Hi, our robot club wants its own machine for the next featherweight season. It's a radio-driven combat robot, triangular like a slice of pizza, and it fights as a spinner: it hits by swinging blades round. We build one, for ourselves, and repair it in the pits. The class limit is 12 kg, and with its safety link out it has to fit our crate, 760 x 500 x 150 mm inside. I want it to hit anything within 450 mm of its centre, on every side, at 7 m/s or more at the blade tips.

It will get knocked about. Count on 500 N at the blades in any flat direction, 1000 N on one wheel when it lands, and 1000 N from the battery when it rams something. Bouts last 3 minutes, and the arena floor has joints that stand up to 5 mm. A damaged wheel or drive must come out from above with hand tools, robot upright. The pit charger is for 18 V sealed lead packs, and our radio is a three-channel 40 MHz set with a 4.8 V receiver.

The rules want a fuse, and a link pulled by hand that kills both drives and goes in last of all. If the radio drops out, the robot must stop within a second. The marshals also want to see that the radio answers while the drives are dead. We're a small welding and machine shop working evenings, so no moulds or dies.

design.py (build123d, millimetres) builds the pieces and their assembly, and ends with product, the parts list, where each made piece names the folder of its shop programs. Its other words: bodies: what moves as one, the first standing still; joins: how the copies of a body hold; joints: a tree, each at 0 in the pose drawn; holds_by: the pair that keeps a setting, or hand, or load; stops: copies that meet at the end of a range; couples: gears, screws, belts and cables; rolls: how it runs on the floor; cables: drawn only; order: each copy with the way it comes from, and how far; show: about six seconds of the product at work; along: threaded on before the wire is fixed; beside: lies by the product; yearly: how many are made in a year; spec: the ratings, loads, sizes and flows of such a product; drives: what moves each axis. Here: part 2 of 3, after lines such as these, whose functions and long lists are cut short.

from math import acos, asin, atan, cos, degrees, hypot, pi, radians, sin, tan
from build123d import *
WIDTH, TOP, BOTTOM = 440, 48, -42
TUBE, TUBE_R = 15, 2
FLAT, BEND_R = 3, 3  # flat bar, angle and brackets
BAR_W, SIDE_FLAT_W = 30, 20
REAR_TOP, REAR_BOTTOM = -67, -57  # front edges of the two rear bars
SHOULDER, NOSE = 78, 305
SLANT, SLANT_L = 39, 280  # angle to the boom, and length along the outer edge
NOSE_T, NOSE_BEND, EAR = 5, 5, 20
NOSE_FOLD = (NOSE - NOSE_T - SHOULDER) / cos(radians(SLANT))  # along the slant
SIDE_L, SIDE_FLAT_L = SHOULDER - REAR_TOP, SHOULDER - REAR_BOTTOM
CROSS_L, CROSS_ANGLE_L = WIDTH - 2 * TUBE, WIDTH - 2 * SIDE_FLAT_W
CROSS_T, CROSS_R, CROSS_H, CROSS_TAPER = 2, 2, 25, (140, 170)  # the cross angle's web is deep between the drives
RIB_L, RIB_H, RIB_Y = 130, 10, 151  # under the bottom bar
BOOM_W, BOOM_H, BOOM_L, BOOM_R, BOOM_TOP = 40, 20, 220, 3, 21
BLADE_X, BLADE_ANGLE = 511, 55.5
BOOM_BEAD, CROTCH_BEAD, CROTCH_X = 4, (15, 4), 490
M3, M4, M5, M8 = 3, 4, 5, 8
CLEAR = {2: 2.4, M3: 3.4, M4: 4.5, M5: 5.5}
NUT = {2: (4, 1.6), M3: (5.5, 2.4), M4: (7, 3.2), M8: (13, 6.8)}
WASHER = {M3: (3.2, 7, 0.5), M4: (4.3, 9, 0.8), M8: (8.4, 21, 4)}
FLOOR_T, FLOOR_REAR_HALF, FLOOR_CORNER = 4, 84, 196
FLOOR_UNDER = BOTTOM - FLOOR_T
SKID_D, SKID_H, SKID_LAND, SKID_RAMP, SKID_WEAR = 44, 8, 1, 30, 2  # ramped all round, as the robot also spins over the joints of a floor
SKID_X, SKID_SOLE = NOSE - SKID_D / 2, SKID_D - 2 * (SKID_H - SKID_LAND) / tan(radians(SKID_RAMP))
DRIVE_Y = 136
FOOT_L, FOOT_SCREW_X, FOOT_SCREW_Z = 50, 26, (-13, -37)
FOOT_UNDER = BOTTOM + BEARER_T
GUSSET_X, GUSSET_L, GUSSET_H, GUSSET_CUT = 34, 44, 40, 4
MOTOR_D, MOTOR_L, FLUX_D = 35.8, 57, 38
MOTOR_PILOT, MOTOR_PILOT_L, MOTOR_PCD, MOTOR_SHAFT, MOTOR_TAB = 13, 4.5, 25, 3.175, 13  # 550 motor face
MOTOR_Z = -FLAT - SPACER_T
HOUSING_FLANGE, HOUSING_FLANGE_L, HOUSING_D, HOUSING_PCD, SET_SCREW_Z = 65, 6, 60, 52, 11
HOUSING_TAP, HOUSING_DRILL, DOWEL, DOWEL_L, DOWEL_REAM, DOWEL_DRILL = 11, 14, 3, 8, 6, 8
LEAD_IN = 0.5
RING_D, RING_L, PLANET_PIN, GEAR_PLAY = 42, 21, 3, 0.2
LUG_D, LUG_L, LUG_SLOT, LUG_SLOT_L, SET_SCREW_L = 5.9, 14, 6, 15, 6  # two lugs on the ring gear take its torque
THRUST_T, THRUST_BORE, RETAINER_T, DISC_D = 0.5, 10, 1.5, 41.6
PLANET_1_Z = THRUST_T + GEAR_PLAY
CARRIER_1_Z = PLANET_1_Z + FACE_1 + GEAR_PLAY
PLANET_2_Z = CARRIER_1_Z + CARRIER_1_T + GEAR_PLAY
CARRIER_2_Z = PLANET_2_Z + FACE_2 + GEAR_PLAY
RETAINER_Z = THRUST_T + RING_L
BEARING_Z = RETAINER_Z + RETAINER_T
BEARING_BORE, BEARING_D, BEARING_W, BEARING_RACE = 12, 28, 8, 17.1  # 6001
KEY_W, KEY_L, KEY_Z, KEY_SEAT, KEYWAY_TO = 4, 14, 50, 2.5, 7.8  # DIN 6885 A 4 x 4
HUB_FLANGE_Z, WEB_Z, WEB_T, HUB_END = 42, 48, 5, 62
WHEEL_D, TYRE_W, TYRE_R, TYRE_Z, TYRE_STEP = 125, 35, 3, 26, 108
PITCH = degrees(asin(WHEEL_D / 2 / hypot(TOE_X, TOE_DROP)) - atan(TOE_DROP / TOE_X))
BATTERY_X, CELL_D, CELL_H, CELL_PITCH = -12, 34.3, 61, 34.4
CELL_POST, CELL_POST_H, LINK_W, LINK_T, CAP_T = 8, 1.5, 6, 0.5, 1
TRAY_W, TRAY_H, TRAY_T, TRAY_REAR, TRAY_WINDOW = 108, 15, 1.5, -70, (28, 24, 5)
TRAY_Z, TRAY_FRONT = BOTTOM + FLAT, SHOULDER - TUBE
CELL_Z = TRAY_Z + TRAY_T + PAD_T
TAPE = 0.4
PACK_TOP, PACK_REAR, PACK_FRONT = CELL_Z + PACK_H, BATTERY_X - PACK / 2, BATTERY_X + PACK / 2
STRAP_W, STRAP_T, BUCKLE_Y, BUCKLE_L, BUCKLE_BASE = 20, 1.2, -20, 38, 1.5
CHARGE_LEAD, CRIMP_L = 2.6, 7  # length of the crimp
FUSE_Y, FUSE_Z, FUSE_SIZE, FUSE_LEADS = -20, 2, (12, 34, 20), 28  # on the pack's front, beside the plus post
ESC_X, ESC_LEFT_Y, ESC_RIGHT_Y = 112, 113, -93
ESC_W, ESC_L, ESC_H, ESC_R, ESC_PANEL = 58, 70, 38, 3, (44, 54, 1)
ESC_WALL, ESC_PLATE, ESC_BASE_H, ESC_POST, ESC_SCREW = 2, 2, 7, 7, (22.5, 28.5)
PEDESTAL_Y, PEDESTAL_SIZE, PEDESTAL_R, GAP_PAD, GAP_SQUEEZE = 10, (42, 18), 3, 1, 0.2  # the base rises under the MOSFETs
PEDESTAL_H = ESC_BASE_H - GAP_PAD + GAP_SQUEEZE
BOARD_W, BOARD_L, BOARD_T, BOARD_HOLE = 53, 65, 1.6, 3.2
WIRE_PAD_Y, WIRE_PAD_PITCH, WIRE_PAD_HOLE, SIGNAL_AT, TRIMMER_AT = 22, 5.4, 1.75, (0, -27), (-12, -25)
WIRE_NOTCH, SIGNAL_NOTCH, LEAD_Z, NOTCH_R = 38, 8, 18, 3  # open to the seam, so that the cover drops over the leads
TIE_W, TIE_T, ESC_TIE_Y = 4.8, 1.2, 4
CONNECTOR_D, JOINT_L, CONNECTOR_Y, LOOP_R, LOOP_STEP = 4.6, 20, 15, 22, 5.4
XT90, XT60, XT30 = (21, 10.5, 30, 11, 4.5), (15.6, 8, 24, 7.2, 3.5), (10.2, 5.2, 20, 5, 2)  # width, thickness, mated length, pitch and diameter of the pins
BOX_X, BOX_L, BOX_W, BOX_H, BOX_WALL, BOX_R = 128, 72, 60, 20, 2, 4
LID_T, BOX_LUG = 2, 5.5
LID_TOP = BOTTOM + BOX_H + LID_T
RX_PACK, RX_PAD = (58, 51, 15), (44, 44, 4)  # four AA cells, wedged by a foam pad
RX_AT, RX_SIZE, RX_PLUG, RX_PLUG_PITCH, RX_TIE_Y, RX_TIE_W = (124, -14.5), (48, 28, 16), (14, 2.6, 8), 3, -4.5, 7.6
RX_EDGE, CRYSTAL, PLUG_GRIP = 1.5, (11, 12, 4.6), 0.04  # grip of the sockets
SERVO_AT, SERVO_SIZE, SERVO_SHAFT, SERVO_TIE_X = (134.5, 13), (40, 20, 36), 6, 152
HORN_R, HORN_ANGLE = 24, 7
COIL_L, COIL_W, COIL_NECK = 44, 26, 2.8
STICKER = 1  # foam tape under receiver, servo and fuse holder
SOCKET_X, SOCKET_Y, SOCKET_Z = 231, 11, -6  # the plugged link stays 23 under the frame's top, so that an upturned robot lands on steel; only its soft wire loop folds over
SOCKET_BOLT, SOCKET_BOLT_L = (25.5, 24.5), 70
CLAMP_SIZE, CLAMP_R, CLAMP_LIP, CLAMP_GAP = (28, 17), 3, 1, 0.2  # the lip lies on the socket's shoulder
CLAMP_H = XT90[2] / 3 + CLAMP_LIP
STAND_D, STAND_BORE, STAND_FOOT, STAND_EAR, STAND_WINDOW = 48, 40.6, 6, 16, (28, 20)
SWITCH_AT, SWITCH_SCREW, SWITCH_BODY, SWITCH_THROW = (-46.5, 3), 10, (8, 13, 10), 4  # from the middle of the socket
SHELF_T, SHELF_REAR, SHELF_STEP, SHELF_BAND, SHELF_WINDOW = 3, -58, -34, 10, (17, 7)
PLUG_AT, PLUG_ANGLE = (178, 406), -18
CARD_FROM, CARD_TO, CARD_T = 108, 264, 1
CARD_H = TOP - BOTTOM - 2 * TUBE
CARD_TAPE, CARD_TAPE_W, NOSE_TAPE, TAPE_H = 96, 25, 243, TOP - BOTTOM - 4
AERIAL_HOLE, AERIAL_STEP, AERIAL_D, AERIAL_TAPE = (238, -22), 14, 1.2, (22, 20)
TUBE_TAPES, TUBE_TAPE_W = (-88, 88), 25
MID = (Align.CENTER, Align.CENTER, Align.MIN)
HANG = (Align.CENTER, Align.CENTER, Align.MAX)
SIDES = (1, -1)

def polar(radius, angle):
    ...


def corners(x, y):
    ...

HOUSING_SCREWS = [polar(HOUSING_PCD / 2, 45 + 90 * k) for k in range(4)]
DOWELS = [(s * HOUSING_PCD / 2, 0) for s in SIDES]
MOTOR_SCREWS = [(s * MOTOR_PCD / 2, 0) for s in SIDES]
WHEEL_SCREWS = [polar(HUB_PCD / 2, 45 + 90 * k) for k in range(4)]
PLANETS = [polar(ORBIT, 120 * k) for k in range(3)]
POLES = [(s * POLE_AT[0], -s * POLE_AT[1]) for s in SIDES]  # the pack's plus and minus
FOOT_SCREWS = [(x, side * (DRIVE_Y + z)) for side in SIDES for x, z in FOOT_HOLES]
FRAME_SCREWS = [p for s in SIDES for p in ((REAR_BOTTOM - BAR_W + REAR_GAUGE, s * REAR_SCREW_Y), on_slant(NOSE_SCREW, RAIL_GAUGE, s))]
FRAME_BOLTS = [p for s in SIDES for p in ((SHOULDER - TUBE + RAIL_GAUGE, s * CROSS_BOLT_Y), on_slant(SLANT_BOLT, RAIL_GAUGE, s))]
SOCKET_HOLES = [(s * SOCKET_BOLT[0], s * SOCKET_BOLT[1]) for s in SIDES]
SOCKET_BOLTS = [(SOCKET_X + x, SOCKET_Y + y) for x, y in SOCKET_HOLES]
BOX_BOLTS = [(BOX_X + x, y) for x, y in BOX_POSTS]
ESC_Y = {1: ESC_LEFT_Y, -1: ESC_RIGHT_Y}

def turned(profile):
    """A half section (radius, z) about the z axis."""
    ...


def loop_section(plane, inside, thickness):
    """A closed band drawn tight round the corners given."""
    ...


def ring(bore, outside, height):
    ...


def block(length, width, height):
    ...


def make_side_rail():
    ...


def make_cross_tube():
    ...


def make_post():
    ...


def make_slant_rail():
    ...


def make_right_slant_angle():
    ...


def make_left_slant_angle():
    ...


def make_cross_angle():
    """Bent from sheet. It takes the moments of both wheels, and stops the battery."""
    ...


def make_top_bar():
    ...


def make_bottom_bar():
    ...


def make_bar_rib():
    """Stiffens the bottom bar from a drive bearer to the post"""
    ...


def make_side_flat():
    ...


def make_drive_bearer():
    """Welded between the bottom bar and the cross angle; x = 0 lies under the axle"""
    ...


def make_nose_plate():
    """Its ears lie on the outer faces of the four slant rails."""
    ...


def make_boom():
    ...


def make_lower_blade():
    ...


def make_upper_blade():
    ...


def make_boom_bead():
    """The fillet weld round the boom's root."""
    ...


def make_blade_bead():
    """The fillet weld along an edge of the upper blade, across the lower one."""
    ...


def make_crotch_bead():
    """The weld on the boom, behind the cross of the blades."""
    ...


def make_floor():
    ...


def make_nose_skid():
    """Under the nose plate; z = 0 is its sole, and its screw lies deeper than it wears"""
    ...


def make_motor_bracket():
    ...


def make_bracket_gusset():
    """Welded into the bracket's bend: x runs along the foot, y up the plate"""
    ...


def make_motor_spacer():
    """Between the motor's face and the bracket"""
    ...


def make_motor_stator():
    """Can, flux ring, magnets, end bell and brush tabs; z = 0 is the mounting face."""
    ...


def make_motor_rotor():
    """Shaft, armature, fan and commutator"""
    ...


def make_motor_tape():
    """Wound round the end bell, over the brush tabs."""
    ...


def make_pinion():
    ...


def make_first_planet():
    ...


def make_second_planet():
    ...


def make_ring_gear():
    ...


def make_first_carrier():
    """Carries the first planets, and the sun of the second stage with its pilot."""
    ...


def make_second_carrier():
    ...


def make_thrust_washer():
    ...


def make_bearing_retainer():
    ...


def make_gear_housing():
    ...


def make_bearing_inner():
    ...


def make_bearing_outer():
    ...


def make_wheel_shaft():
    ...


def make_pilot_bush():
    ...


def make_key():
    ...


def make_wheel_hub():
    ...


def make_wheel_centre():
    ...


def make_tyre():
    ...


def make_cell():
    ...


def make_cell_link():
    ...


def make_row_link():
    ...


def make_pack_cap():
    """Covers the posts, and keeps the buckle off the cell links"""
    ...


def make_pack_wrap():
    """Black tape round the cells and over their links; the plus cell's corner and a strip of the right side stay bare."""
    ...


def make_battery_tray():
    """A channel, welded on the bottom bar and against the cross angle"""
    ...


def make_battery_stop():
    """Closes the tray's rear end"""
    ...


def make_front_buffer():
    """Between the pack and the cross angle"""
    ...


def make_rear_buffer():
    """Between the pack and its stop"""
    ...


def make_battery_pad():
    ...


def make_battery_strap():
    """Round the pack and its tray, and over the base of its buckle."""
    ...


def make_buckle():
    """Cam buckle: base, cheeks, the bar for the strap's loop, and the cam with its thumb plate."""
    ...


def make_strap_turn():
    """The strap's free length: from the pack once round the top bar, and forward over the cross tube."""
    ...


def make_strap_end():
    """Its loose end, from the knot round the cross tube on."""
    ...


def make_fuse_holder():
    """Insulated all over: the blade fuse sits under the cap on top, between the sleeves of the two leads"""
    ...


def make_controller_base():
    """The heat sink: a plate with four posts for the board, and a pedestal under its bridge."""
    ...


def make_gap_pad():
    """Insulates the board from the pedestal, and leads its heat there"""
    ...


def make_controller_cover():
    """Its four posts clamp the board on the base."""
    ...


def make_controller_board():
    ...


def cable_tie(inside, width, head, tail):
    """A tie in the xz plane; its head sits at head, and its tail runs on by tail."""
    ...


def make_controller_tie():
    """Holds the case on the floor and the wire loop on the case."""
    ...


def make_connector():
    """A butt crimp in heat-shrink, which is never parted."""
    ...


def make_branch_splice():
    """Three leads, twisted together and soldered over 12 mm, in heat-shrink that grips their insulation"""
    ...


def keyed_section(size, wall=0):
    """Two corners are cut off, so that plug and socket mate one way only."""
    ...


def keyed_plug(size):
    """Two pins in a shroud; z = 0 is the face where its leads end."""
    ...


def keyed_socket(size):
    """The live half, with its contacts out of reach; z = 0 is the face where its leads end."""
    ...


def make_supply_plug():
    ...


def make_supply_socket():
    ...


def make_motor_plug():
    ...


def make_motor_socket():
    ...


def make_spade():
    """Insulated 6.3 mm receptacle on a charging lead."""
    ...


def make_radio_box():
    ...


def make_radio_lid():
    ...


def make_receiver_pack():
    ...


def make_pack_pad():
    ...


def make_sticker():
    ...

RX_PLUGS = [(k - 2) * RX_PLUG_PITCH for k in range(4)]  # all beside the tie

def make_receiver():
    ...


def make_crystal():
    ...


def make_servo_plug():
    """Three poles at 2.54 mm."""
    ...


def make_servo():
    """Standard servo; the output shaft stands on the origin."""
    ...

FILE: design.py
def make_servo_shaft():
    with BuildPart() as shaft:
        Cylinder(SERVO_SHAFT / 2, 12, align=MID)
        with Locations((0, 0, 12)):
            Cylinder(0.85, 7, align=HANG, mode=Mode.SUBTRACT)
    return shaft.part


def make_servo_horn():
    with BuildPart() as horn:
        with BuildSketch(Plane.XY.offset(2.5)):
            with PolarLocations(0, 4):
                Polygon((0, -5.5), (HORN_R - 2, -2), (HORN_R - 2, 2), (0, 5.5), align=None)
            with PolarLocations(HORN_R - 2, 4):
                Circle(2)
            for radius in range(9, HORN_R - 1, 3):
                with PolarLocations(radius, 4):
                    Circle(0.7, mode=Mode.SUBTRACT)
        extrude(amount=2)
        Cylinder(4.5, 5.5, align=MID)
        Cylinder(SERVO_SHAFT / 2 - 0.01, 3, align=MID, mode=Mode.SUBTRACT)  # spline
        with Locations((0, 0, 5.5)):
            CounterBoreHole(1.2, 2.6, 1.5)
    return horn.part


def make_radio_tie():
    x, top = BOX_L / 2, BOX_H + LID_T + STICKER + RX_SIZE[2]
    rear, front = (RX_AT[0] - BOX_X + s * RX_SIZE[0] / 2 for s in (-1, 1))
    return cable_tie([(-x, -FLOOR_T), (x, -FLOOR_T), (x, BOX_H + 10), (front, top - RX_EDGE), (front - RX_EDGE, top), (rear + RX_EDGE, top), (rear, top - RX_EDGE), (-x, top - 4)],
                     RX_TIE_W, (x + 0.5, BOX_H + 7), 12)


def make_servo_tie():
    y, top = SERVO_SIZE[1] / 2, STICKER + SERVO_SIZE[2] - 3
    return cable_tie([(-y, -LID_T), (y, -LID_T), (y, top), (-y, top)], 3.6, (y + 0.5, top - 4), 2)


def make_coil_tie():
    """Bundles the servo leads; its tail stands up."""
    return cable_tie([polar(COIL_NECK + 1.6, 30 * k + 15) for k in range(12)], 3.6, (COIL_NECK + 2, 0), 42)


# ---- Link socket, switch and plug ----

def make_link_socket():
    return keyed_socket(XT90)


def make_socket_clamp():
    """Holds the link socket down on the shelf by a lip round its nose; printed with the lip on the bed"""
    with BuildPart() as clamp:
        with BuildSketch():
            SlotCenterPoint((0, 0), SOCKET_BOLT, STAND_EAR)
            RectangleRounded(*CLAMP_SIZE, CLAMP_R)
        extrude(amount=CLAMP_H)
        extrude(keyed_section(XT90, -CLAMP_GAP), amount=CLAMP_H - CLAMP_LIP, mode=Mode.SUBTRACT)
        extrude(keyed_section(XT90, XT90[1] / 10 + 0.1 - CLAMP_GAP), amount=CLAMP_H, mode=Mode.SUBTRACT)
        with Locations(*SOCKET_HOLES):
            Hole(CLEAR[M4] / 2 + 0.1)
    return clamp.part


def make_socket_stand():
    """Carries the shelf when the plug is pushed in; the two long bolts take the side load"""
    height = SOCKET_Z - SHELF_T - BOTTOM
    with BuildPart() as stand:
        with BuildSketch():
            SlotCenterPoint((0, 0), SOCKET_BOLT, STAND_EAR)
        extrude(amount=STAND_FOOT)
        Cylinder(STAND_D / 2, height, align=MID)
        with Locations((0, 0, height)):
            CounterSinkHole(STAND_BORE / 2, STAND_BORE / 2 + LEAD_IN, counter_sink_angle=90)
        with Locations((0, STAND_D / 2, height)):  # for the link's leads
            Box(STAND_WINDOW[0], STAND_D, STAND_WINDOW[1], align=HANG, mode=Mode.SUBTRACT)
        with Locations(*SOCKET_HOLES):
            Hole(CLEAR[M4] / 2 + 0.1)
    return stand.part


def shelf_outline():
    """Clamped under the socket by both of its bolts; the link's leads come up through its window."""
    near, far = -SOCKET_BOLT[1] - 6, SOCKET_BOLT[1] + 7
    edge, end = SHELF_STEP, SOCKET_BOLT[0] + 9
    with BuildSketch() as outline:
        Polygon((SHELF_REAR, near + 6), (edge, near + 6), (edge + 2, near), (0, near), (end, 0), (end, far), (edge + 4, far), (edge, far - SHELF_BAND), (SHELF_REAR, far - SHELF_BAND), align=None)
        fillet(outline.vertices(), 1.5)
        RectangleRounded(*SHELF_WINDOW, 1.5, mode=Mode.SUBTRACT)
        with Locations(*SOCKET_HOLES):
            Circle(CLEAR[M4] / 2, mode=Mode.SUBTRACT)
        with Locations(SWITCH_AT):
            Rectangle(SWITCH_BODY[0] + 0.4, SWITCH_BODY[1] + 0.4, mode=Mode.SUBTRACT)
            with Locations(*[(0, s * SWITCH_SCREW) for s in SIDES]):
                Circle(CLEAR[2] / 2, mode=Mode.SUBTRACT)
    return outline.sketch


def make_switch_shelf():
    with BuildPart() as shelf:
        extrude(shelf_outline(), amount=SHELF_T)
    return shelf.part


def make_switch():
    with BuildPart() as switch:
        with BuildSketch():
            RectangleRounded(11, 27, 1.5)
            with Locations(*[(0, s * SWITCH_SCREW) for s in SIDES]):
                Circle(CLEAR[2] / 2, mode=Mode.SUBTRACT)
        extrude(amount=1)
        Box(*SWITCH_BODY, align=HANG)
        Box(4.2, 4 + SWITCH_THROW, 8, mode=Mode.SUBTRACT)
        with Locations(*[(0, s * 3, -SWITCH_BODY[2]) for s in SIDES]):
            Box(2, 0.6, 4, align=HANG)
    return switch.part


def make_switch_slider():
    with BuildPart() as slider:
        Box(4, 4, 8, align=MID)
        chamfer(slider.edges().group_by(Axis.Z)[-1], 0.5)
    return slider.part


def make_link_plug():
    """Its two pins are bridged by a wire loop, which is also its handle."""
    return keyed_plug(XT90)


# ---- Aerial card and tape ----

def card_outline():
    with BuildSketch() as outline:
        with Locations(((CARD_FROM + CARD_TO) / 2, 0)):
            Rectangle(CARD_TO - CARD_FROM, CARD_H - 0.4)
        with Locations(AERIAL_HOLE):
            Circle(3, mode=Mode.SUBTRACT)
    return outline.sketch


def make_aerial_card():
    with BuildPart() as card:
        extrude(card_outline(), amount=CARD_T)
    return card.part


def make_card_tape():
    return block(CARD_TAPE_W, TAPE_H, TAPE)


def laid_tape(under, width):
    """A strip of tape that follows what lies under it."""
    with BuildPart() as tape:
        with BuildSketch(Plane.XZ):
            with BuildLine():
                Polyline(*under, *[(x, z + TAPE) for x, z in under[::-1]], close=True)
            make_face()
        extrude(amount=width / 2, both=True)
    return tape.part


def make_nose_tape():
    """Runs from the card up over the ear of the nose plate."""
    return laid_tape([(NOSE_TAPE, 0), (NOSE_TAPE + 10, 0), (NOSE_FOLD - EAR, NOSE_T), (NOSE_FOLD - 3, NOSE_T)], TAPE_H)


def make_aerial_tape():
    """Holds one run of the aerial on the card."""
    half = [(1, AERIAL_D), (3, 0), (AERIAL_TAPE[0] / 2, 0)]
    return laid_tape([*[(-x, z) for x, z in half[::-1]], *half], AERIAL_TAPE[1])


def make_tube_tape():
    """Wound round the cross tube, where it holds a plus lead."""
    h = TUBE / 2
    with BuildPart() as tape:
        extrude(loop_section(Plane.XZ, [(-h, -h), (h, -h), (h + 4.4, -2), (h + 4.4, 2), (h, h), (-h, h)], TAPE), amount=TUBE_TAPE_W / 2, both=True)
    return tape.part


# ---- Standard parts ----

def screw(d, length, head, key, key_from):
    """head: its half section from the shank upward; key: across the flats of its socket."""
    with BuildPart() as part:
        revolve(turned([(0, -length), (0.4 * d, -length), (d / 2, 0.1 * d - length), *head, (0, head[-1][1])]), Axis.Z)
        with BuildSketch(Plane.XY.offset(key_from)):
            RegularPolygon(key / 2, 6, major_radius=False)
        extrude(amount=2 * d, mode=Mode.SUBTRACT)
    return part.part


def sunk_screw(d, length):
    return screw(d, length, [(d / 2, -0.62 * d), (1.12 * d, 0)], {M3: 2, M4: 2.5}[d], -0.44 * d)


def cap_screw(d, length):
    head = {M4: 7, M5: 8.5}[d] / 2
    return screw(d, length, [(d / 2, 0), (head, 0), (head, 0.9 * d), (head - 0.1 * d, d)], d - 1, 0.45 * d)


def button_screw(length):
    return screw(M4, length, [(2, 0), (3.8, 0), (3.8, 0.3), (3.4, 0.9), (2.6, 1.7), (1.6, 2.2)], 2.5, 0.9)


def set_screw(length):
    return screw(M5, length, [(M5 / 2, 0)], 2.5, -3)


def pan_screw(d, length):
    with BuildPart() as part:
        revolve(turned([(0, -length), (0.35 * d, -length), (d / 2, 0.2 * d - length), (d / 2, 0), (0.95 * d, 0), (0.95 * d, 0.4 * d), (0.6 * d, 0.8 * d), (0, 0.8 * d)]), Axis.Z)
        with Locations((0, 0, 0.8 * d)), PolarLocations(0, 2, angular_range=180):
            Box(d, 0.25 * d, 0.4 * d, align=HANG, mode=Mode.SUBTRACT)
    return part.part


def nut(d, lock=0):
    flats, height = NUT[d]
    with BuildPart() as part:
        with BuildSketch():
            RegularPolygon(flats / 2, 6, major_radius=False)
        extrude(amount=height)
        if lock:
            Cylinder(0.46 * flats, lock, align=MID)
        Hole(d / 2)
    return part.part


def dowel():
    with BuildPart() as pin:
        Cylinder(DOWEL / 2, DOWEL_L, align=MID)
        chamfer(pin.edges().filter_by(GeomType.CIRCLE), 0.3)
    return pin.part


# ---- Places ----

CHASSIS = Pos(0, 0, WHEEL_D / 2) * Rot(0, PITCH, 0)


def at(x, y, z, rx=0, ry=0, rz=0):
    """A place on the chassis; the piece is turned about x, then y, then z."""
    return CHASSIS * Pos(x, y, z) * Rot(0, 0, rz) * Rot(0, ry, 0) * Rot(rx, 0, 0)


def point(place, *p):
    return list((place * Pos(*p)).position)


def way(place, *v):
    return list((place * Pos(*v)).position - place.position)


DRIVE = {s: at(0, s * DRIVE_Y, 0, 90, 0, 90 + 90 * s) for s in SIDES}
ESC = {s: at(ESC_X, ESC_Y[s], BOTTOM, rz=90 - 90 * s) for s in SIDES}
RIGHT_SLANT = at(SHOULDER, -WIDTH / 2, BOTTOM, rz=SLANT)
CARD = RIGHT_SLANT * Pos(0, 0, (TOP - BOTTOM) / 2) * Rot(90, 0, 0)
SOCKET = at(SOCKET_X, SOCKET_Y, SOCKET_Z)
SWITCH = SOCKET * Pos(*SWITCH_AT)
RECEIVER = at(*RX_AT, LID_TOP + STICKER)
SERVO = at(*SERVO_AT, LID_TOP + STICKER)
PLUG = Pos(*PLUG_AT, XT90[1] / 2) * Rot(0, 0, PLUG_ANGLE) * Rot(0, 90, 0) * Rot(0, 0, 90)
FLIP = Rot(180, 0, 0)
LINK_Z = CELL_Z + CELL_H + CELL_POST_H
CONNECTOR_Z = BOTTOM + ESC_H + CONNECTOR_D / 2


def connector_at(side, k):
    return (ESC_X + LOOP_R - k * LOOP_STEP, ESC_Y[side] + side * CONNECTOR_Y, CONNECTOR_Z)


def toward(start, end):
    """A place on the chassis whose z axis points from start to end."""
    return CHASSIS * Plane(origin=start, z_dir=Vector(end) - Vector(start)).location


PLUS_JOINT, PLUS_SLEEVE, MOTOR_SLEEVE = ((-66, 2, 56), (-58, 20.3, 56)), ((-54, 29, 56), (-42.5, 45.4, 55.5)), ((10, 124, 31), (29.9, 123, 29))
PLUS_SPLIT, MINUS_SPLIT = ((148, 42, 5), (128, 43, 4)), ((132, 63, 5), (152, 64, 4))
PLUS_SPADE, MINUS_SPADE = ((-36, 58, 47), (-56, 58, 49)), ((15, 131, 50), (27, 147, 52))
# Keyed plugs: x runs from the socket, which is the live half, to the plug, and the poles lie along y; every XT60 has plus at its flat side, toward +y
BATTERY_PLUG, SUPPLY_PLUG = Pos(62, 26, 10) * Rot(-90, 0, 0), {s: Pos(104, 54, 2 + 5 * s) * Rot(0, 0, 180) for s in SIDES}
MOTOR_PLUG = {s: Pos(72, s * 122, 20) * Rot(0, 0, 180) for s in SIDES}
SOCKET_END = Rot(0, 90, 0) * Rot(0, 0, 90)
FUSE_X = PACK_FRONT + STICKER + FUSE_SIZE[0] / 2
COIL = Pos(89, -9, 28) * Rot(0, 0, 43)


def plug_end(size):
    return SOCKET_END * Pos(0, 0, size[2]) * FLIP


def in_drives(z, places=((0, 0),), turn=Rot()):
    return [DRIVE[s] * Pos(x, y, z) * turn for s in SIDES for x, y in places]


if __name__ == "__main__":
    side_rail, slant_rail, post, side_flat, bearer = make_side_rail(), make_slant_rail(), make_post(), make_side_flat(), make_drive_bearer()
    bracket, stator, rotor, motor_tape, housing = make_motor_bracket(), make_motor_stator(), make_motor_rotor(), make_motor_tape(), make_gear_housing()
    rib, gusset, spacer, blade_bead, gap_pad, aerial_tape = make_bar_rib(), make_bracket_gusset(), make_motor_spacer(), make_blade_bead(), make_gap_pad(), make_aerial_tape()
    supply_plug, supply_socket, motor_plug, motor_socket = make_supply_plug(), make_supply_socket(), make_motor_plug(), make_motor_socket()
    pinion, first_planet, second_planet, ring_gear = make_pinion(), make_first_planet(), make_second_planet(), make_ring_gear()
    first_carrier, second_carrier, thrust_washer, retainer = make_first_carrier(), make_second_carrier(), make_thrust_washer(), make_bearing_retainer()
    inner_ring, outer_ring, shaft, key = make_bearing_inner(), make_bearing_outer(), make_wheel_shaft(), make_key()
    bush, hub, wheel_centre, tyre = make_pilot_bush(), make_wheel_hub(), make_wheel_centre(), make_tyre()
    cell, cell_link, row_link = make_cell(), make_cell_link(), make_row_link()
    base, cover, board, controller_tie, connector = make_controller_base(), make_controller_cover(), make_controller_board(), make_controller_tie(), make_connector()
    sticker, servo_plug = make_sticker(), make_servo_plug()
    tube_tape, spade, branch = make_tube_tape(), make_spade(), make_branch_splice()
    floor_screw, floor_bolt, drive_bolt, socket_bolt = sunk_screw(M3, 8), sunk_screw(M4, 16), cap_screw(M5, 8), sunk_screw(M4, SOCKET_BOLT_L)
    box_bolt, motor_screw = sunk_screw(M3, 35), sunk_screw(M3, 8)
    housing_screw, wheel_screw, ring_screw, case_screw, switch_screw = cap_screw(M4, 12), button_screw(12), set_screw(SET_SCREW_L), pan_screw(2.9, 16), pan_screw(2, 8)
    nut_2, nut_3, nut_4, lock_nut, axle_nut, pin = nut(2), nut(M3, 4), nut(M4), nut(M4, 5), nut(M8, 9.2), dowel()
    washer_3, washer_4, axle_washer = ring(*WASHER[M3]), ring(*WASHER[M4]), ring(*WASHER[M8])
    rail_y, rail_z, socket_top = (WIDTH - TUBE) / 2, TOP - TUBE / 2, SOCKET_Z + CLAMP_H
    assembly = Compound(children=[
        at(REAR_BOTTOM - BAR_W / 2, 0, BOTTOM, rz=90) * make_bottom_bar(),  # Bottom bar-1
        *[at(REAR_TOP, s * RIB_Y, BOTTOM - RIB_H / 2, 90, 0, 90) * rib for s in SIDES],  # Bar rib
        *[at(REAR_BOTTOM + SIDE_FLAT_L / 2, s * (WIDTH - SIDE_FLAT_W) / 2, BOTTOM) * side_flat for s in SIDES],  # Side flat
        at(SHOULDER - TUBE, 0, BOTTOM, rz=-90) * make_cross_angle(),  # Cross angle-1
        at(SHOULDER, WIDTH / 2, BOTTOM, rz=180 - SLANT) * make_left_slant_angle(),  # Left slant angle-1
        RIGHT_SLANT * make_right_slant_angle(),  # Right slant angle-1
        *[at(0, s * (DRIVE_Y - FOOT_L / 2), BOTTOM) * bearer for s in SIDES],  # Drive bearer
        at(0, 0, TRAY_Z) * make_battery_tray(),  # Battery tray-1
        at(TRAY_REAR, 0, TRAY_Z + TRAY_H / 2, 90, 0, -90) * make_battery_stop(),  # Battery stop-1
        *[at(x, s * rail_y, BOTTOM + FLAT, ry=-90) * post for s in SIDES for x in (REAR_TOP + TUBE / 2, SHOULDER - TUBE / 2)],  # Post
        *[at(REAR_TOP, s * rail_y, rail_z) * side_rail for s in SIDES],  # Side rail
        at(SHOULDER - TUBE / 2, -CROSS_L / 2, rail_z, rz=90) * make_cross_tube(),  # Cross tube-1
        *[at(SHOULDER, s * WIDTH / 2, rail_z, 90 + 90 * s, 0, -s * SLANT) * slant_rail for s in SIDES],  # Slant rail
        at(REAR_TOP - BAR_W / 2, 0, TOP - FLAT, rz=90) * make_top_bar(),  # Top bar-1
        at(NOSE - NOSE_T, 0, BOTTOM) * make_nose_plate(),  # Nose plate-1
        at(NOSE, 0, BOOM_TOP - BOOM_H / 2) * make_boom(),  # Boom-1
        at(BLADE_X, 0, BOOM_TOP, rz=BLADE_ANGLE) * make_lower_blade(),  # Lower blade-1
        at(BLADE_X, 0, BOOM_TOP + FLAT, rz=-BLADE_ANGLE) * make_upper_blade(),  # Upper blade-1
        at(NOSE, 0, BOOM_TOP - BOOM_H / 2) * make_boom_bead(),  # Boom bead-1
        *[at(BLADE_X, 0, BOOM_TOP + FLAT, rz=turn - BLADE_ANGLE) * blade_bead for turn in (0, 180)],  # Blade bead
        at(CROTCH_X, 0, BOOM_TOP) * make_crotch_bead(),  # Crotch bead-1
        at(0, 0, FLOOR_UNDER) * make_floor(),  # Floor-1
        *[at(x, y, FLOOR_UNDER, 180) * floor_screw for x, y in FRAME_SCREWS],  # Floor screw
        *[at(x, y, FLOOR_UNDER, 180) * floor_bolt for x, y in FRAME_BOLTS],  # Floor bolt
        *[at(x, y, BOTTOM + leg) * lock_nut for (x, y), leg in zip(FRAME_BOLTS, 2 * (CROSS_T, FLAT))],  # Floor nut
        at(SKID_X, 0, FLOOR_UNDER - SKID_H) * make_nose_skid(),  # Nose skid-1
        at(SKID_X, 0, FLOOR_UNDER - SKID_H + SKID_WEAR, 180) * sunk_screw(M4, 20),  # Skid bolt-1
        at(SKID_X, 0, BOTTOM) * washer_4,  # Skid washer-1
        at(SKID_X, 0, BOTTOM + WASHER[M4][2]) * lock_nut,  # Skid nut-1
        *[place * bracket for place in in_drives(0)],  # Motor bracket
        *[place * gusset for place in in_drives(-FLAT, [(x, FOOT_UNDER + FLAT) for x in (GUSSET_X, -GUSSET_X - FLAT)], Rot(0, 90, 0))],  # Bracket gusset
        *[at(x, y, FOOT_UNDER + FLAT) * drive_bolt for x, y in FOOT_SCREWS],  # Drive bolt
        *[place * spacer for place in in_drives(MOTOR_Z)],  # Motor spacer
        *[place * stator for place in in_drives(MOTOR_Z)],  # Motor stator
        *[place * rotor for place in in_drives(MOTOR_Z)],  # Motor rotor
        *[place * motor_screw for place in in_drives(0, MOTOR_SCREWS)],  # Motor screw
        DRIVE[1] * Pos(0, 0, MOTOR_Z - MOTOR_L - 10) * motor_tape,  # Black motor tape-1
        DRIVE[-1] * Pos(0, 0, MOTOR_Z - MOTOR_L - 10) * motor_tape,  # Grey motor tape-1
        *[place * housing for place in in_drives(0)],  # Gear housing

        *[place * housing_screw for place in in_drives(-FLAT, HOUSING_SCREWS, FLIP)],  # Housing screw
        *[place * pin for place in in_drives(-FLAT, DOWELS)],  # Dowel
        *[place * ring_screw for place in in_drives(SET_SCREW_Z, [(0, (RING_D + LUG_D) / 2 + SET_SCREW_L)], Rot(-90, 0, 0))],  # Ring set screw
        *[place * thrust_washer for place in in_drives(0)],  # Thrust washer
        *[place * ring_gear for place in in_drives(THRUST_T)],  # Ring gear
        *[place * pinion for place in in_drives(PLANET_1_Z)],  # Pinion
        *[place * first_planet for place in in_drives(PLANET_1_Z, PLANETS)],  # First planet
        *[place * first_carrier for place in in_drives(CARRIER_1_Z)],  # First carrier
        *[place * second_planet for place in in_drives(PLANET_2_Z, PLANETS)],  # Second planet
        *[place * second_carrier for place in in_drives(CARRIER_2_Z)],  # Second carrier
        *[place * retainer for place in in_drives(RETAINER_Z)],  # Bearing retainer
        *[DRIVE[s] * Pos(0, 0, BEARING_Z + k * BEARING_W) * outer_ring for s in SIDES for k in (0, 1)],  # Bearing outer
        *[DRIVE[s] * Pos(0, 0, BEARING_Z + k * BEARING_W) * inner_ring for s in SIDES for k in (0, 1)],  # Bearing inner
        *[place * shaft for place in in_drives(0)],  # Wheel shaft
        *[place * bush for place in in_drives(CARRIER_2_Z)],  # Pilot bush
        *[place * key for place in in_drives(KEY_Z, [(0, BEARING_BORE / 2 - KEY_SEAT)])],  # Key
        *[place * hub for place in in_drives(0, turn=Rot(0, 0, 90))],  # Wheel hub
        *[place * axle_washer for place in in_drives(HUB_END)],  # Axle washer
        *[place * axle_nut for place in in_drives(HUB_END + WASHER[M8][2])],  # Axle nut
        *[place * wheel_centre for place in in_drives(0)],  # Wheel centre
        *[place * tyre for place in in_drives(TYRE_Z)],  # Tyre
        *[place * washer_4 for place in in_drives(WEB_Z + WEB_T, WHEEL_SCREWS)],  # Wheel washer
        *[place * wheel_screw for place in in_drives(WEB_Z + WEB_T + WASHER[M4][2], WHEEL_SCREWS)],  # Wheel screw
        at(BATTERY_X, 0, TRAY_Z + TRAY_T) * make_battery_pad(),  # Battery pad-1
        at((PACK_FRONT + TRAY_FRONT) / 2, 0, CELL_Z) * make_front_buffer(),  # Front buffer-1
        at((PACK_REAR + TRAY_REAR) / 2, 0, CELL_Z) * make_rear_buffer(),  # Rear buffer-1
        *[at(BATTERY_X + i * CELL_PITCH, k * CELL_PITCH, CELL_Z, rz=180 * i) * cell for i in (1, 0, -1) for k in (-1, 0, 1)],  # Cell
        *[at(BATTERY_X + i * CELL_PITCH, s * CELL_PITCH / 2, LINK_Z, rz=90) * cell_link for i in (1, 0, -1) for s in (-1, 1)],  # Cell link
        *[at(BATTERY_X + s * CELL_PITCH / 2, s * (CELL_PITCH + CELL_POST), LINK_Z) * row_link for s in SIDES],  # Row link
        at(BATTERY_X, 0, LINK_Z + LINK_T) * make_pack_cap(),  # Pack cap-1
        at(BATTERY_X, 0, CELL_Z) * make_pack_wrap(),  # Pack wrap-1
        at(BATTERY_X, 0, 0) * make_battery_strap(),  # Battery strap-1
        at(BATTERY_X, BUCKLE_Y, PACK_TOP) * make_buckle(),  # Buckle-1
        CHASSIS * make_strap_turn(),  # Strap turn-1
        CHASSIS * make_strap_end(),  # Strap end-1
        at(FUSE_X, FUSE_Y, FUSE_Z) * make_fuse_holder(),  # Fuse holder-1
        *[ESC[s] * base for s in SIDES],  # Controller base
        *[ESC[s] * Pos(0, PEDESTAL_Y, PEDESTAL_H) * gap_pad for s in SIDES],  # Gap pad
        *[ESC[s] * Pos(0, 0, ESC_BASE_H) * board for s in SIDES],  # Controller board
        *[ESC[s] * cover for s in SIDES],  # Controller cover
        *[ESC[s] * Pos(x, y) * FLIP * case_screw for s in SIDES for x, y in corners(*ESC_SCREW)],  # Case screw
        *[at(ESC_X, ESC_Y[s] + s * ESC_TIE_Y, BOTTOM) * controller_tie for s in SIDES],  # Controller tie
        *[at(*connector_at(1, k), -90) * connector for k in range(4)],  # Black connector
        *[at(*connector_at(-1, k), 90) * connector for k in range(4)],  # White connector
        toward(*PLUS_JOINT) * connector,  # Black connector-5
        *[toward(*ends) * connector for ends in (PLUS_SLEEVE, MOTOR_SLEEVE)],  # Red connector
        *[CHASSIS * place * SOCKET_END * supply_socket for place in (BATTERY_PLUG, *SUPPLY_PLUG.values())],  # Supply socket
        *[CHASSIS * place * plug_end(XT60) * supply_plug for place in (BATTERY_PLUG, *SUPPLY_PLUG.values())],  # Supply plug
        *[CHASSIS * place * SOCKET_END * motor_socket for place in MOTOR_PLUG.values()],  # Motor socket
        *[CHASSIS * place * plug_end(XT30) * motor_plug for place in MOTOR_PLUG.values()],  # Motor plug
        *[toward(*ends) * branch for ends in (PLUS_SPLIT, MINUS_SPLIT)],  # Branch splice
        *[toward(*ends) * spade for ends in (PLUS_SPADE, MINUS_SPADE)],  # Charging spade
        at(BOX_X, 0, BOTTOM) * make_radio_box(),  # Radio box-1
        at(BOX_X, 0, BOTTOM + BOX_WALL) * make_receiver_pack(),  # Receiver pack-1
        at(BOX_X - 4, 0, BOTTOM + BOX_H - RX_PAD[2]) * make_pack_pad(),  # Pack pad-1
        at(BOX_X, 0, BOTTOM + BOX_H) * make_radio_lid(),  # Radio lid-1
        *[at(x, y, FLOOR_UNDER, 180) * box_bolt for x, y in BOX_BOLTS],  # Box bolt
        *[at(x, y, LID_TOP) * washer_3 for x, y in BOX_BOLTS],  # Box washer
        *[at(x, y, LID_TOP + WASHER[M3][2]) * nut_3 for x, y in BOX_BOLTS],  # Box nut
        *[at(x, y, LID_TOP) * sticker for x, y in (RX_AT, (SERVO_AT[0] + 3, SERVO_AT[1]))],  # Foam tape
        at(PACK_FRONT, FUSE_Y, FUSE_Z + FUSE_SIZE[2] / 2, 90, 0, 90) * sticker,  # Foam tape-3
        RECEIVER * make_receiver(),  # Receiver-1
        RECEIVER * Pos(-RX_SIZE[0] / 2 + 9, -RX_SIZE[1] / 2, RX_SIZE[2] - 5 - CRYSTAL[2] / 2) * make_crystal(),  # Crystal-1
        *[RECEIVER * Pos(-RX_SIZE[0] / 2 - 1, y, RX_SIZE[2] / 2) * servo_plug for y in RX_PLUGS],  # Servo plug
        SERVO * make_servo(),  # Servo-1
        SERVO * Pos(0, 0, SERVO_SIZE[2] - 8) * make_servo_shaft(),  # Servo shaft-1
        SERVO * Pos(0, 0, SERVO_SIZE[2] + 1) * Rot(0, 0, HORN_ANGLE) * make_servo_horn(),  # Servo horn-1
        SERVO * Pos(0, 0, SERVO_SIZE[2] + 5) * pan_screw(2.2, 6.5),  # Horn screw-1
        at(BOX_X, RX_TIE_Y, BOTTOM) * make_radio_tie(),  # Radio tie-1
        at(SERVO_TIE_X, SERVO_AT[1], LID_TOP, rz=90) * make_servo_tie(),  # Servo tie-1
        CHASSIS * COIL * Rot(0, 0, 90) * Rot(0, -62, 0) * make_coil_tie(),  # Coil tie-1
        *[at(x, y, FLOOR_UNDER, 180) * socket_bolt for x, y in SOCKET_BOLTS],  # Socket bolt
        at(SOCKET_X, SOCKET_Y, BOTTOM) * make_socket_stand(),  # Socket stand-1
        *[at(x, y, z) * washer_4 for z in (BOTTOM + STAND_FOOT, socket_top) for x, y in SOCKET_BOLTS],  # Socket washer
        *[at(x, y, z + WASHER[M4][2]) * lock_nut for z in (BOTTOM + STAND_FOOT, socket_top) for x, y in SOCKET_BOLTS],  # Socket lock nut
        *[at(x, y, SOCKET_Z - SHELF_T - NUT[M4][1]) * nut_4 for x, y in SOCKET_BOLTS],  # Socket nut
        SOCKET * Pos(0, 0, -SHELF_T) * make_switch_shelf(),  # Switch shelf-1
        SOCKET * make_link_socket(),  # Link socket-1
        SOCKET * make_socket_clamp(),  # Socket clamp-1
        SWITCH * make_switch(),  # Switch-1
        SWITCH * Pos(0, -SWITCH_THROW / 2, -4) * make_switch_slider(),  # Switch slider-1
        *[SWITCH * Pos(0, s * SWITCH_SCREW, 1) * switch_screw for s in SIDES],  # Switch screw
        *[SWITCH * Pos(0, s * SWITCH_SCREW, -SHELF_T - NUT[2][1]) * nut_2 for s in SIDES],  # Switch nut
        CARD * Pos(0, 0, -CARD_T) * make_aerial_card(),  # Aerial card-1
        CARD * Pos(CARD_TAPE + CARD_TAPE_W / 2, 0, 0) * make_card_tape(),  # Card tape-1
        CARD * make_nose_tape(),  # Nose tape-1
        *[CARD * Pos(AERIAL_HOLE[0] - k * AERIAL_STEP, 0) * aerial_tape for k in (1, 3, 5, 7)],  # Aerial tape
        *[at(SHOULDER - TUBE / 2, y, rail_z) * tube_tape for y in TUBE_TAPES],  # Tube tape
        PLUG * make_link_plug(),  # Link plug-1
    ])


# ---- Wiring ----

RED, BLACK, WHITE, CLEAR_LEAD = "#c8283c plastic", "#1c1d20 plastic", "#e8e8e8 plastic", "#cfa28f plastic"
BLUE, GREEN, YELLOW = "#1e6ec8 plastic", "#3fae6a plastic", "#dcb23c plastic"
UP, DOWN = (0, 0, 1), (0, 0, -1)


def wire(d, finish, *points, place=CHASSIS):
    """A lead through points (x, y, z) or (x, y, z, dx, dy, dz); without a direction it runs smoothly on."""
    spots, through = [Vector(p[:3]) for p in points], []
    for k, p in enumerate(points):
        before, after = spots[k] - spots[max(k - 1, 0)], spots[min(k + 1, len(spots) - 1)] - spots[k]
        heading = Vector(p[3:]) if len(p) > 3 else before * after.length ** 2 + after * before.length ** 2 if 0 < k < len(spots) - 1 else before + after
        through.append(["frame", point(place, *spots[k]), way(place, *heading.normalized())])
    return {"d": d, "finish": finish, "through": through}


def twisted(*points):
    """A servo lead: red, white and black, twisted."""
    line = Spline(*points)
    count, cores, side = round(line.length / 4), ([], [], []), Vector(0.3, 0.8, 0.5)
    for k in range(count + 1):
        centre, along = line @ (k / count), line % (k / count)
        side = (side - along * side.dot(along)).normalized()
        for n, core in enumerate(cores):
            u, v = polar(0.75, 80 * k + 120 * n)
            turning = (along.cross(side) * u - side * v) * (radians(80) / 4)
            core.append((*(centre + side * u + along.cross(side) * v), *(along + turning)))
    return [wire(1.25, colour, *core) for colour, core in zip((RED, WHITE, BLACK), cores)]


def hank(k):
    """The spare length of servo lead k: through the tie, round the coil, and back through the tie."""
    length, half, lift = COIL_L - 5 * k, COIL_W / 2 - 2.5 * k, 1 + 2.5 * k
    out, back = polar(COIL_NECK, 240 - 60 * k), polar(COIL_NECK, 60 * k - 60)
    turn = [(length - half + x, y, lift) for x, y in (polar(half, a) for a in (-90, -45, 0, 45, 90))]
    return [tuple(point(COIL, *p)) for p in ((-3, *out), (3, *out), (14, -half / 2 - 1, lift / 2), *turn, (14, half / 2 + 1, lift / 2 + 1), (3, *back), (-3, *back))]


def controller_loop(side):
    """Two wires from each of the board's four terminals, folded back over the cover to their connector."""
    top, end, cables = ESC_H + 1.3, ESC_L / 2, []
    for k, (colour, terminal) in enumerate(((BLUE, 0), (GREEN, 1), (YELLOW, 3), (BLACK, 2))):
        for layer in (0, 1):
            pad = side * (2 * terminal + layer - 3.5) * WIRE_PAD_PITCH
            x, z = LOOP_R - k * LOOP_STEP, top + 2.4 * layer
            back = -24 + 4.6 * k + 2.3 * layer
            r, turn = (x - back) / 2, (-26 if side < 0 else -12)
            r, out = max(r, 8.5), 0.8 * pad
            cables.append(wire(2.4, colour, (pad, side * WIRE_PAD_Y, ESC_BASE_H + BOARD_T, *UP), (out, side * end, LEAD_Z, 0, side, 0),
                               ((out + back) / 2, side * (end + 12), (LEAD_Z + z) / 2, (back - out) / 18, 0, 1), (back, side * end, z, 0, -side, 0),
                               (x - 2 * r, side * turn, z, 0, -side, 0), (x - r, side * (turn - r - layer), z + layer, 1, 0, 0), (x, side * turn, z, 0, side, 0),
                               (x, side * CONNECTOR_Y, ESC_H + 1.7 + 1.6 * layer, 0, side, 0), place=at(ESC_X, ESC_Y[side], BOTTOM)))
    return cables


def connector_end(side, k):
    x, y, z = connector_at(side, k)
    return (x, y + side * JOINT_L, z, 0, -side, 0)


def motor_tab(side, x):
    return (x * MOTOR_TAB, side * (DRIVE_Y + MOTOR_Z - MOTOR_L - 7), 0, 0, -side, 0)


def pole(place, size, half, k, outward=True):
    """Where a lead meets pole k (1 or -1) of a keyed socket (half 0) or of its plug (half 1)."""
    return (*point(place, half * size[2], k * size[3] / 2, 0), *way(place, 1 if outward == bool(half) else -1, 0, 0))


def heading(ends, k):
    return (*ends[k], *(Vector(ends[1]) - Vector(ends[0])))


def crimped(ends):
    """Into the barrel of a spade."""
    along = (Vector(ends[1]) - Vector(ends[0])).normalized()
    return [(*(Vector(ends[0]) + along * depth), *along) for depth in (0, CRIMP_L)]


def aerial_meander():
    along, low, high = AERIAL_HOLE[0], AERIAL_HOLE[1] + 4, 14
    lift = AERIAL_D / 2
    points = [(along + 3, low - 8, -12), (along, low - 5.5, -2), (along, low, 1.2)]
    for k in range(8):
        level, sense = (low, -1) if k % 2 else (high, 1)
        points += [(along - k * AERIAL_STEP, level, lift, 0, sense, 0), (along - (k + 0.5) * AERIAL_STEP, level + sense * AERIAL_STEP / 2, lift, -1, 0, 0),
                   (along - (k + 1) * AERIAL_STEP, level, lift, 0, -sense, 0)]
    to_chassis = CHASSIS.inverse() * CARD
    return [(*point(to_chassis, *p[:3]), *(way(to_chassis, *p[3:]) if p[3:] else ())) for p in points]


PLUS_POST, MINUS_POST = ((BATTERY_X + x, y, LINK_Z, *UP) for x, y in POLES)
FUSE_TAB = [(FUSE_X, FUSE_Y + s * FUSE_LEADS / 2, FUSE_Z + 0.75 * FUSE_SIZE[2]) for s in (-1, 1)]
TERMINAL = [[(SOCKET_X + s * XT90[3] / 2, SOCKET_Y + y, SOCKET_Z + z) for y, z in ((14, -17), (4, -13), (0, 0))] for s in SIDES]  # in through the stand, and up to the socket
SWITCH_TAB = [(SOCKET_X + SWITCH_AT[0], SOCKET_Y + SWITCH_AT[1] + s * 3, SOCKET_Z - SWITCH_BODY[2] - 4) for s in (-1, 1)]
PLUG_END = [(RX_AT[0] - RX_SIZE[0] / 2 - 1 - RX_PLUG[0] / 2, RX_AT[1] + y, LID_TOP + STICKER + RX_SIZE[2] / 2) for y in RX_PLUGS]
PACK_FACE, TAPED = BOX_X + RX_PACK[0] / 2, (SHOULDER + 2.1, TOP - TUBE / 2)


def signal_way(side):
    """In through the notch in a controller's cover to its board."""
    return [(ESC_X, ESC_Y[side] + side * y, BOTTOM + z) for y, z in ((-ESC_L / 2 - 5, LEAD_Z + 0.5), (-ESC_L / 2 + 1, LEAD_Z - 0.5),
                                                                    (SIGNAL_AT[1] - 1.8, LEAD_Z - 4), (SIGNAL_AT[1], ESC_BASE_H + BOARD_T))]


# Drive rail, 18 V, 15 A with both tyres slipping and 30 A for 2 s: nine cells > 30 A fuse beside the plus post > XT60 > socket > link (the stop: pulled out, it cuts both drives)
# > plus splice > an XT60 for each controller, in 2.5 mm2; minus returns through the same plugs and its splice. The frame carries no current. The red charging lead starts behind the fuse.
# Left and right motor, 8 A and 15 A peak each: the bridge of the controller on its side, doubled 1 mm2 blue and yellow wires, then two 2 mm2 leads with an XT30. The bridge is also the brake.
# Gate and logic rails, 12 V and 5 V, 20 mA: two regulators on each controller board.
# Radio rail, 4.8 V, 1 A: receiver pack with its PTC fuse > slide switch > receiver. Channels 1 and 2 reach the controllers, channel 3 the servo, each by a twisted lead. There are no encoders.
CABLES = [
    wire(2.8, BLACK, PLUS_POST, (34, -39, 38), (FUSE_X, FUSE_TAB[0][1], 25, *DOWN), (*FUSE_TAB[0], *DOWN)),
    wire(2.8, CLEAR_LEAD, (*FUSE_TAB[1], *UP), (FUSE_X - 1, -7, 25), (37, -17, 33), (22, -33, 33), (8, -42, 39), (-10, -43, 47), (-30, -41, 52), (-50, -35, 55), (-66, -19, 56), heading(PLUS_JOINT, 0)),
    wire(3.6, RED, heading(PLUS_JOINT, 1), heading(PLUS_SLEEVE, 0)),
    wire(3.6, RED, heading(PLUS_SLEEVE, 1), (-28, 62, 54), (-6, 68, 52), (17, 58, 52), (23, 34, 54), (23, 6, 55), (31, -21, 52), (49, -36, 39), (61, -38, 20), (62, -24, 3), (52, -6, -3), (45, 12, 1),
         pole(BATTERY_PLUG, XT60, 0, 1, False)),
    wire(2.8, CLEAR_LEAD, pole(BATTERY_PLUG, XT60, 1, 1), (106, 34, 11), (136, 48, 12), (157, 57, 8), (178, 65, 0), (202, 64, -8), (224, 58, -17), (235, 44, -22), *TERMINAL[0][:2], (*TERMINAL[0][2], *UP)),
    wire(2.8, CLEAR_LEAD, (*TERMINAL[1][2], *DOWN), TERMINAL[1][1], TERMINAL[1][0], (216, 47, -20), (202, 56, -12), (183, 54, -2), (165, 45, 4), heading(PLUS_SPLIT, 0)),
    *[wire(3.6, RED, heading(PLUS_SPLIT, 1), pole(place, XT60, 0, 1, False)) for place in SUPPLY_PLUG.values()],
    wire(3.6, RED, pole(SUPPLY_PLUG[-1], XT60, 1, 1), (65, 38, -3), (67, 14, -3), (68, -8, 4), (70, -28, 16), (84, -45, 28), (83, -62, 38), (TAPED[0], -75, TAPED[1], 0, -1, 0), (TAPED[0], -101, TAPED[1], 0, -1, 0),
         (83, -118, 34), (93, -136, 25), (112, -147, 12), (126, -142, 2), connector_end(-1, 1)),
    wire(3.6, RED, pole(SUPPLY_PLUG[1], XT60, 1, 1), (64, 45, 13), (68, 32, 25), (82, 34, 29), (88, 47, 31), (85, 62, 38), (TAPED[0], 75, TAPED[1], 0, 1, 0), (TAPED[0], 101, TAPED[1], 0, 1, 0),
         (80, 124, 35), (82, 146, 31), (94, 160, 24), (112, 167, 11), (126, 162, 2), connector_end(1, 1)),
    wire(3.6, BLACK, MINUS_POST, (-34, 42, 38, 1, 0, 0), (0, 39, 34), (37, 31, 33), pole(BATTERY_PLUG, XT60, 0, -1, False)),
    wire(3.6, BLACK, pole(BATTERY_PLUG, XT60, 1, -1), (101, 35, 17), (112, 53, 15), heading(MINUS_SPLIT, 0)),
    *[wire(3.6, BLACK, pole(place, XT60, 0, -1), heading(MINUS_SPLIT, 0)) for place in SUPPLY_PLUG.values()],
    wire(3.6, BLACK, pole(SUPPLY_PLUG[1], XT60, 1, -1), (64, 71, 2), (72, 110, -14), (76, 150, -10), (94, 168, -4), (112, 164, -1), connector_end(1, 3)),
    wire(3.6, BLACK, pole(SUPPLY_PLUG[-1], XT60, 1, -1), (62, 42, -4), (66, 16, -8), (73, -10, -15), (72, -50, -16), (72, -100, -15), (76, -130, -10), (94, -148, -4), (112, -144, -1), connector_end(-1, 3)),
    wire(3, BLACK, motor_tab(1, -1), (-15, 56, 10), (-22, 66, 26), (-28, 99, 29), (-15, 121, 31), heading(MOTOR_SLEEVE, 0)),
    wire(3, RED, heading(MOTOR_SLEEVE, 1), pole(MOTOR_PLUG[1], XT30, 1, -1, False)),
    wire(3, BLACK, motor_tab(1, 1), (12, 56, 12), (14, 67, 25), (23, 86, 22), (36, 109, 22), pole(MOTOR_PLUG[1], XT30, 1, 1, False)),
    wire(3, BLACK, motor_tab(-1, -1), (-11, -56, 11), (-5, -67, 25), (3, -86, 23), (18, -105, 21), (34, -117, 19), pole(MOTOR_PLUG[-1], XT30, 1, -1, False)),
    wire(3, BLACK, motor_tab(-1, 1), (17, -56, 12), (22, -68, 25), (17, -94, 26), (19, -113, 27), (32, -123, 26), pole(MOTOR_PLUG[-1], XT30, 1, 1, False)),
    wire(3, BLACK, pole(MOTOR_PLUG[1], XT30, 0, -1), (86, 138, 17), (88, 158, 12), (104, 171, 7), (125, 167, 2), connector_end(1, 0)),
    wire(3, BLACK, pole(MOTOR_PLUG[1], XT30, 0, 1), (88, 134, 17), (93, 154, 13), (106, 165, 9), (119, 162, 3), connector_end(1, 2)),
    wire(3, BLACK, pole(MOTOR_PLUG[-1], XT30, 0, 1), (86, -134, 16), (99, -150, 9), (123, -149, 3), connector_end(-1, 0)),
    wire(3, BLACK, pole(MOTOR_PLUG[-1], XT30, 0, -1), (88, -130, 18), (101, -143, 13), (117, -142, 4), connector_end(-1, 2)),
    *controller_loop(1), *controller_loop(-1),
    wire(CHARGE_LEAD, RED, (*FUSE_TAB[1], *UP), (44, -7, 29), (34, -5, 39), (25, 11, 43), (10, 33, 44), (-17, 51, 46), *crimped(PLUS_SPADE)),
    wire(CHARGE_LEAD, BLACK, MINUS_POST, (-38, 52, 39), (-15, 68, 40), (5, 90, 42), (9, 112, 47), *crimped(MINUS_SPADE)),
    wire(1.5, RED, (PACK_FACE, 8, -29, 1, 0, 0), (168, 8, -29), (179, 10, -30), (*SWITCH_TAB[0], *UP)),
    wire(1.5, RED, (*SWITCH_TAB[1], *DOWN), (178, 19, -26), (168, 24, -21), (150, 31, -12), (129, 35, -6), (100, 23, -9), (84, 4, -10), (84, -8, -10), (*PLUG_END[3], 1, 0, 0)),
    wire(1.5, BLACK, (PACK_FACE, 12, -29, 1, 0, 0), (167, 13, -28), (170, 22, -25), (158, 31, -16), (128, 37, -8), (100, 26, -11), (83, 4, -12), (83, -8, -12), (*PLUG_END[3][:2], PLUG_END[3][2] - 2, 1, 0, 0)),
    *twisted(PLUG_END[0], (87, -21, -10), (80, -24, -2), (78, -22, 12), (82, -17, 22), *hank(0), (78, -17, 19), (78, -29, 5), (92, -44, -12), (106, -46, -21), *signal_way(-1)),
    *twisted(PLUG_END[1], (87, -17.5, -10), (78, -20, -1), (73, -24, 12), (80, -23, 24), *hank(1), (75, -11, 22), (76, -7, 13), (84, 14, -1), (91, 35, -13), (109, 59, -19), *signal_way(1)),
    *twisted(PLUG_END[2], (87, -14.5, -10), (77, -15, -1), (73, -20, 15), (79, -18, 29), *hank(2), (77, -15, 26), (77, -11, 14), (91, 3, 1), (104, 14, -15), (117, 13, -15),
             (SERVO_AT[0] - SERVO_SIZE[1] / 2, SERVO_AT[1], -14)),
    wire(AERIAL_D, BLACK, (RX_AT[0] + RX_SIZE[0] / 2, -22, -10, 1, 0, 0), (166, -24, -14), (190, -36, -34), (220, -48, -36), *aerial_meander()),
    wire(3.6, RED, (XT90[3] / 2, 0, 0, *DOWN), (8, 0, -14), (12, 0, -28, *DOWN), (0, 0, -40, -1, 0, 0), (-12, 0, -28, *UP), (-8, 0, -14), (-XT90[3] / 2, 0, 0, *UP), place=PLUG),
]

# ---- Product ----

TUBE_STEEL, SCALED_STEEL, DARK_STEEL, BLADE_STEEL = "#9a9ea6 steel", "#66747f steel", "#464e56 steel", "#78828a steel"
S235, ZINC = "mild steel S235", "zinc steel"
MOTOR, GEAR_SET = "RS-550 DC motor 18 V 19000 rpm, with suppression capacitors in its end bell, 4.7 nF from each brush to the can", "drill planetary gearbox set 36:1, module 0.6"
SERVO_UNIT, SWITCH_UNIT = "standard servo 4.8 V 0.3 N m", "slide switch 3 A with detent"
CAM_STRAP, CRIMP, FILLER = "lashing strap 20 mm with cam buckle", "butt crimp 2.5 mm2 in heat-shrink", "MIG welding wire G3Si1 0.8 mm"
LINK_PAIR, SUPPLY_PAIR, MOTOR_PAIR = "keyed connector pair XT90, 40 A", "keyed connector pair XT60, 30 A", "keyed connector pair XT30, 15 A"


def made(name, material, finish):
    return {name: {"folder": name.lower().replace(" ", "_"), "material": material, "finish": finish}}


def bought(name, what, material=None, finish=None, **more):
    return {name: {"bought": what, **({"material": material} if material else {}), **({"finish": finish} if finish else {}), **more}}


def thread(d, pitch, start, end, male=False):
    return {"male": male, "d": d, "pitch": pitch, "from": list(start), "to": list(end)}


def copies(name, first, last=None):
    return [f"{name}-{k}" for k in range(first, (last or first) + 1)]


def of_drive(n, name, each=1):
    """The copies of a piece in drive n: 1 is the left, 2 the right."""
    return copies(name, (n - 1) * each + 1, n * each)


def put(names, direction=UP, travel=130, place=CHASSIS):
    return {"put": [names] if isinstance(names, str) else names, "from": way(place, *direction), "travel": travel}


def led(names, *moves):
    return {"put": [names] if isinstance(names, str) else names, "path": [way(CHASSIS, *move) for move in moves]}


def wound(*names, how="wound"):
    return {"put": list(names), "in_place": how}


def drive_steps(n, side):
    def outer(name, each=1, travel=70):
        return put(of_drive(n, name, each), UP, travel, DRIVE[side])

    def inner(name, each=1, travel=80):
        return put(of_drive(n, name, each), DOWN, travel, DRIVE[side])

    return [
        {"group": f"bracket {n}", "steps": [{"put": [f"Motor bracket-{n}"]}, put(of_drive(n, "Bracket gusset", 2), (0, 1, -1), 60, DRIVE[side])]},
        {"group": f"motor {n}", "steps": [{"put": [f"Motor stator-{n}", f"Motor rotor-{n}"]}, outer("Pinion"), outer("Motor spacer"), put(f"@bracket {n}", UP, 70, DRIVE[side]), outer("Motor screw", 2)]},
        {"group": f"wheel {n}", "steps": [{"put": [f"Wheel centre-{n}"]}, outer("Tyre")]},
        {"group": f"drive {n}", "steps": [
            {"put": [f"Gear housing-{n}"]}, *[put([f"Bearing outer-{k}", f"Bearing inner-{k}"], DOWN, 60, DRIVE[side]) for k in (2 * n, 2 * n - 1)],
            inner("Bearing retainer"), inner("Wheel shaft"), inner("Pilot bush"), put(f"Key-{n}", (0, 1, 0), 50, DRIVE[side]), outer("Wheel hub"), outer("Axle washer"), outer("Axle nut"),
            inner("Second carrier"), inner("Ring gear"), put(f"Ring set screw-{n}", (0, 1, 0), 30, DRIVE[side]), inner("Second planet", 3), inner("First carrier"),
            inner("First planet", 3), inner("Thrust washer"), inner("Dowel", 2), put(f"@motor {n}", DOWN, 40, DRIVE[side]), inner("Housing screw", 4),
            put(f"@wheel {n}", UP, 70, DRIVE[side]), outer("Wheel washer", 4), outer("Wheel screw", 4)]},
        led(f"@drive {n}", (0, -side * 10, 0), (-2, 0, 3), (0, 0, 130)), put(of_drive(n, "Drive bolt", 4))]


def controller_steps(n):
    return [{"group": f"controller {n}", "steps": [{"put": [f"Controller base-{n}"]}, put(f"Gap pad-{n}"), put(f"Controller board-{n}"), put(f"Controller cover-{n}"),
                                                   put(of_drive(n, "Case screw", 4), DOWN, 30)]},
            put(f"@controller {n}"), wound(f"Controller tie-{n}", how="tied")]


DRIVES = ((1, 1, "left"), (2, -1, "right"))
AXLE = [0, 1, 0]
BODIES, JOINTS, COUPLES = {"frame": ["Floor-1"]}, [], []
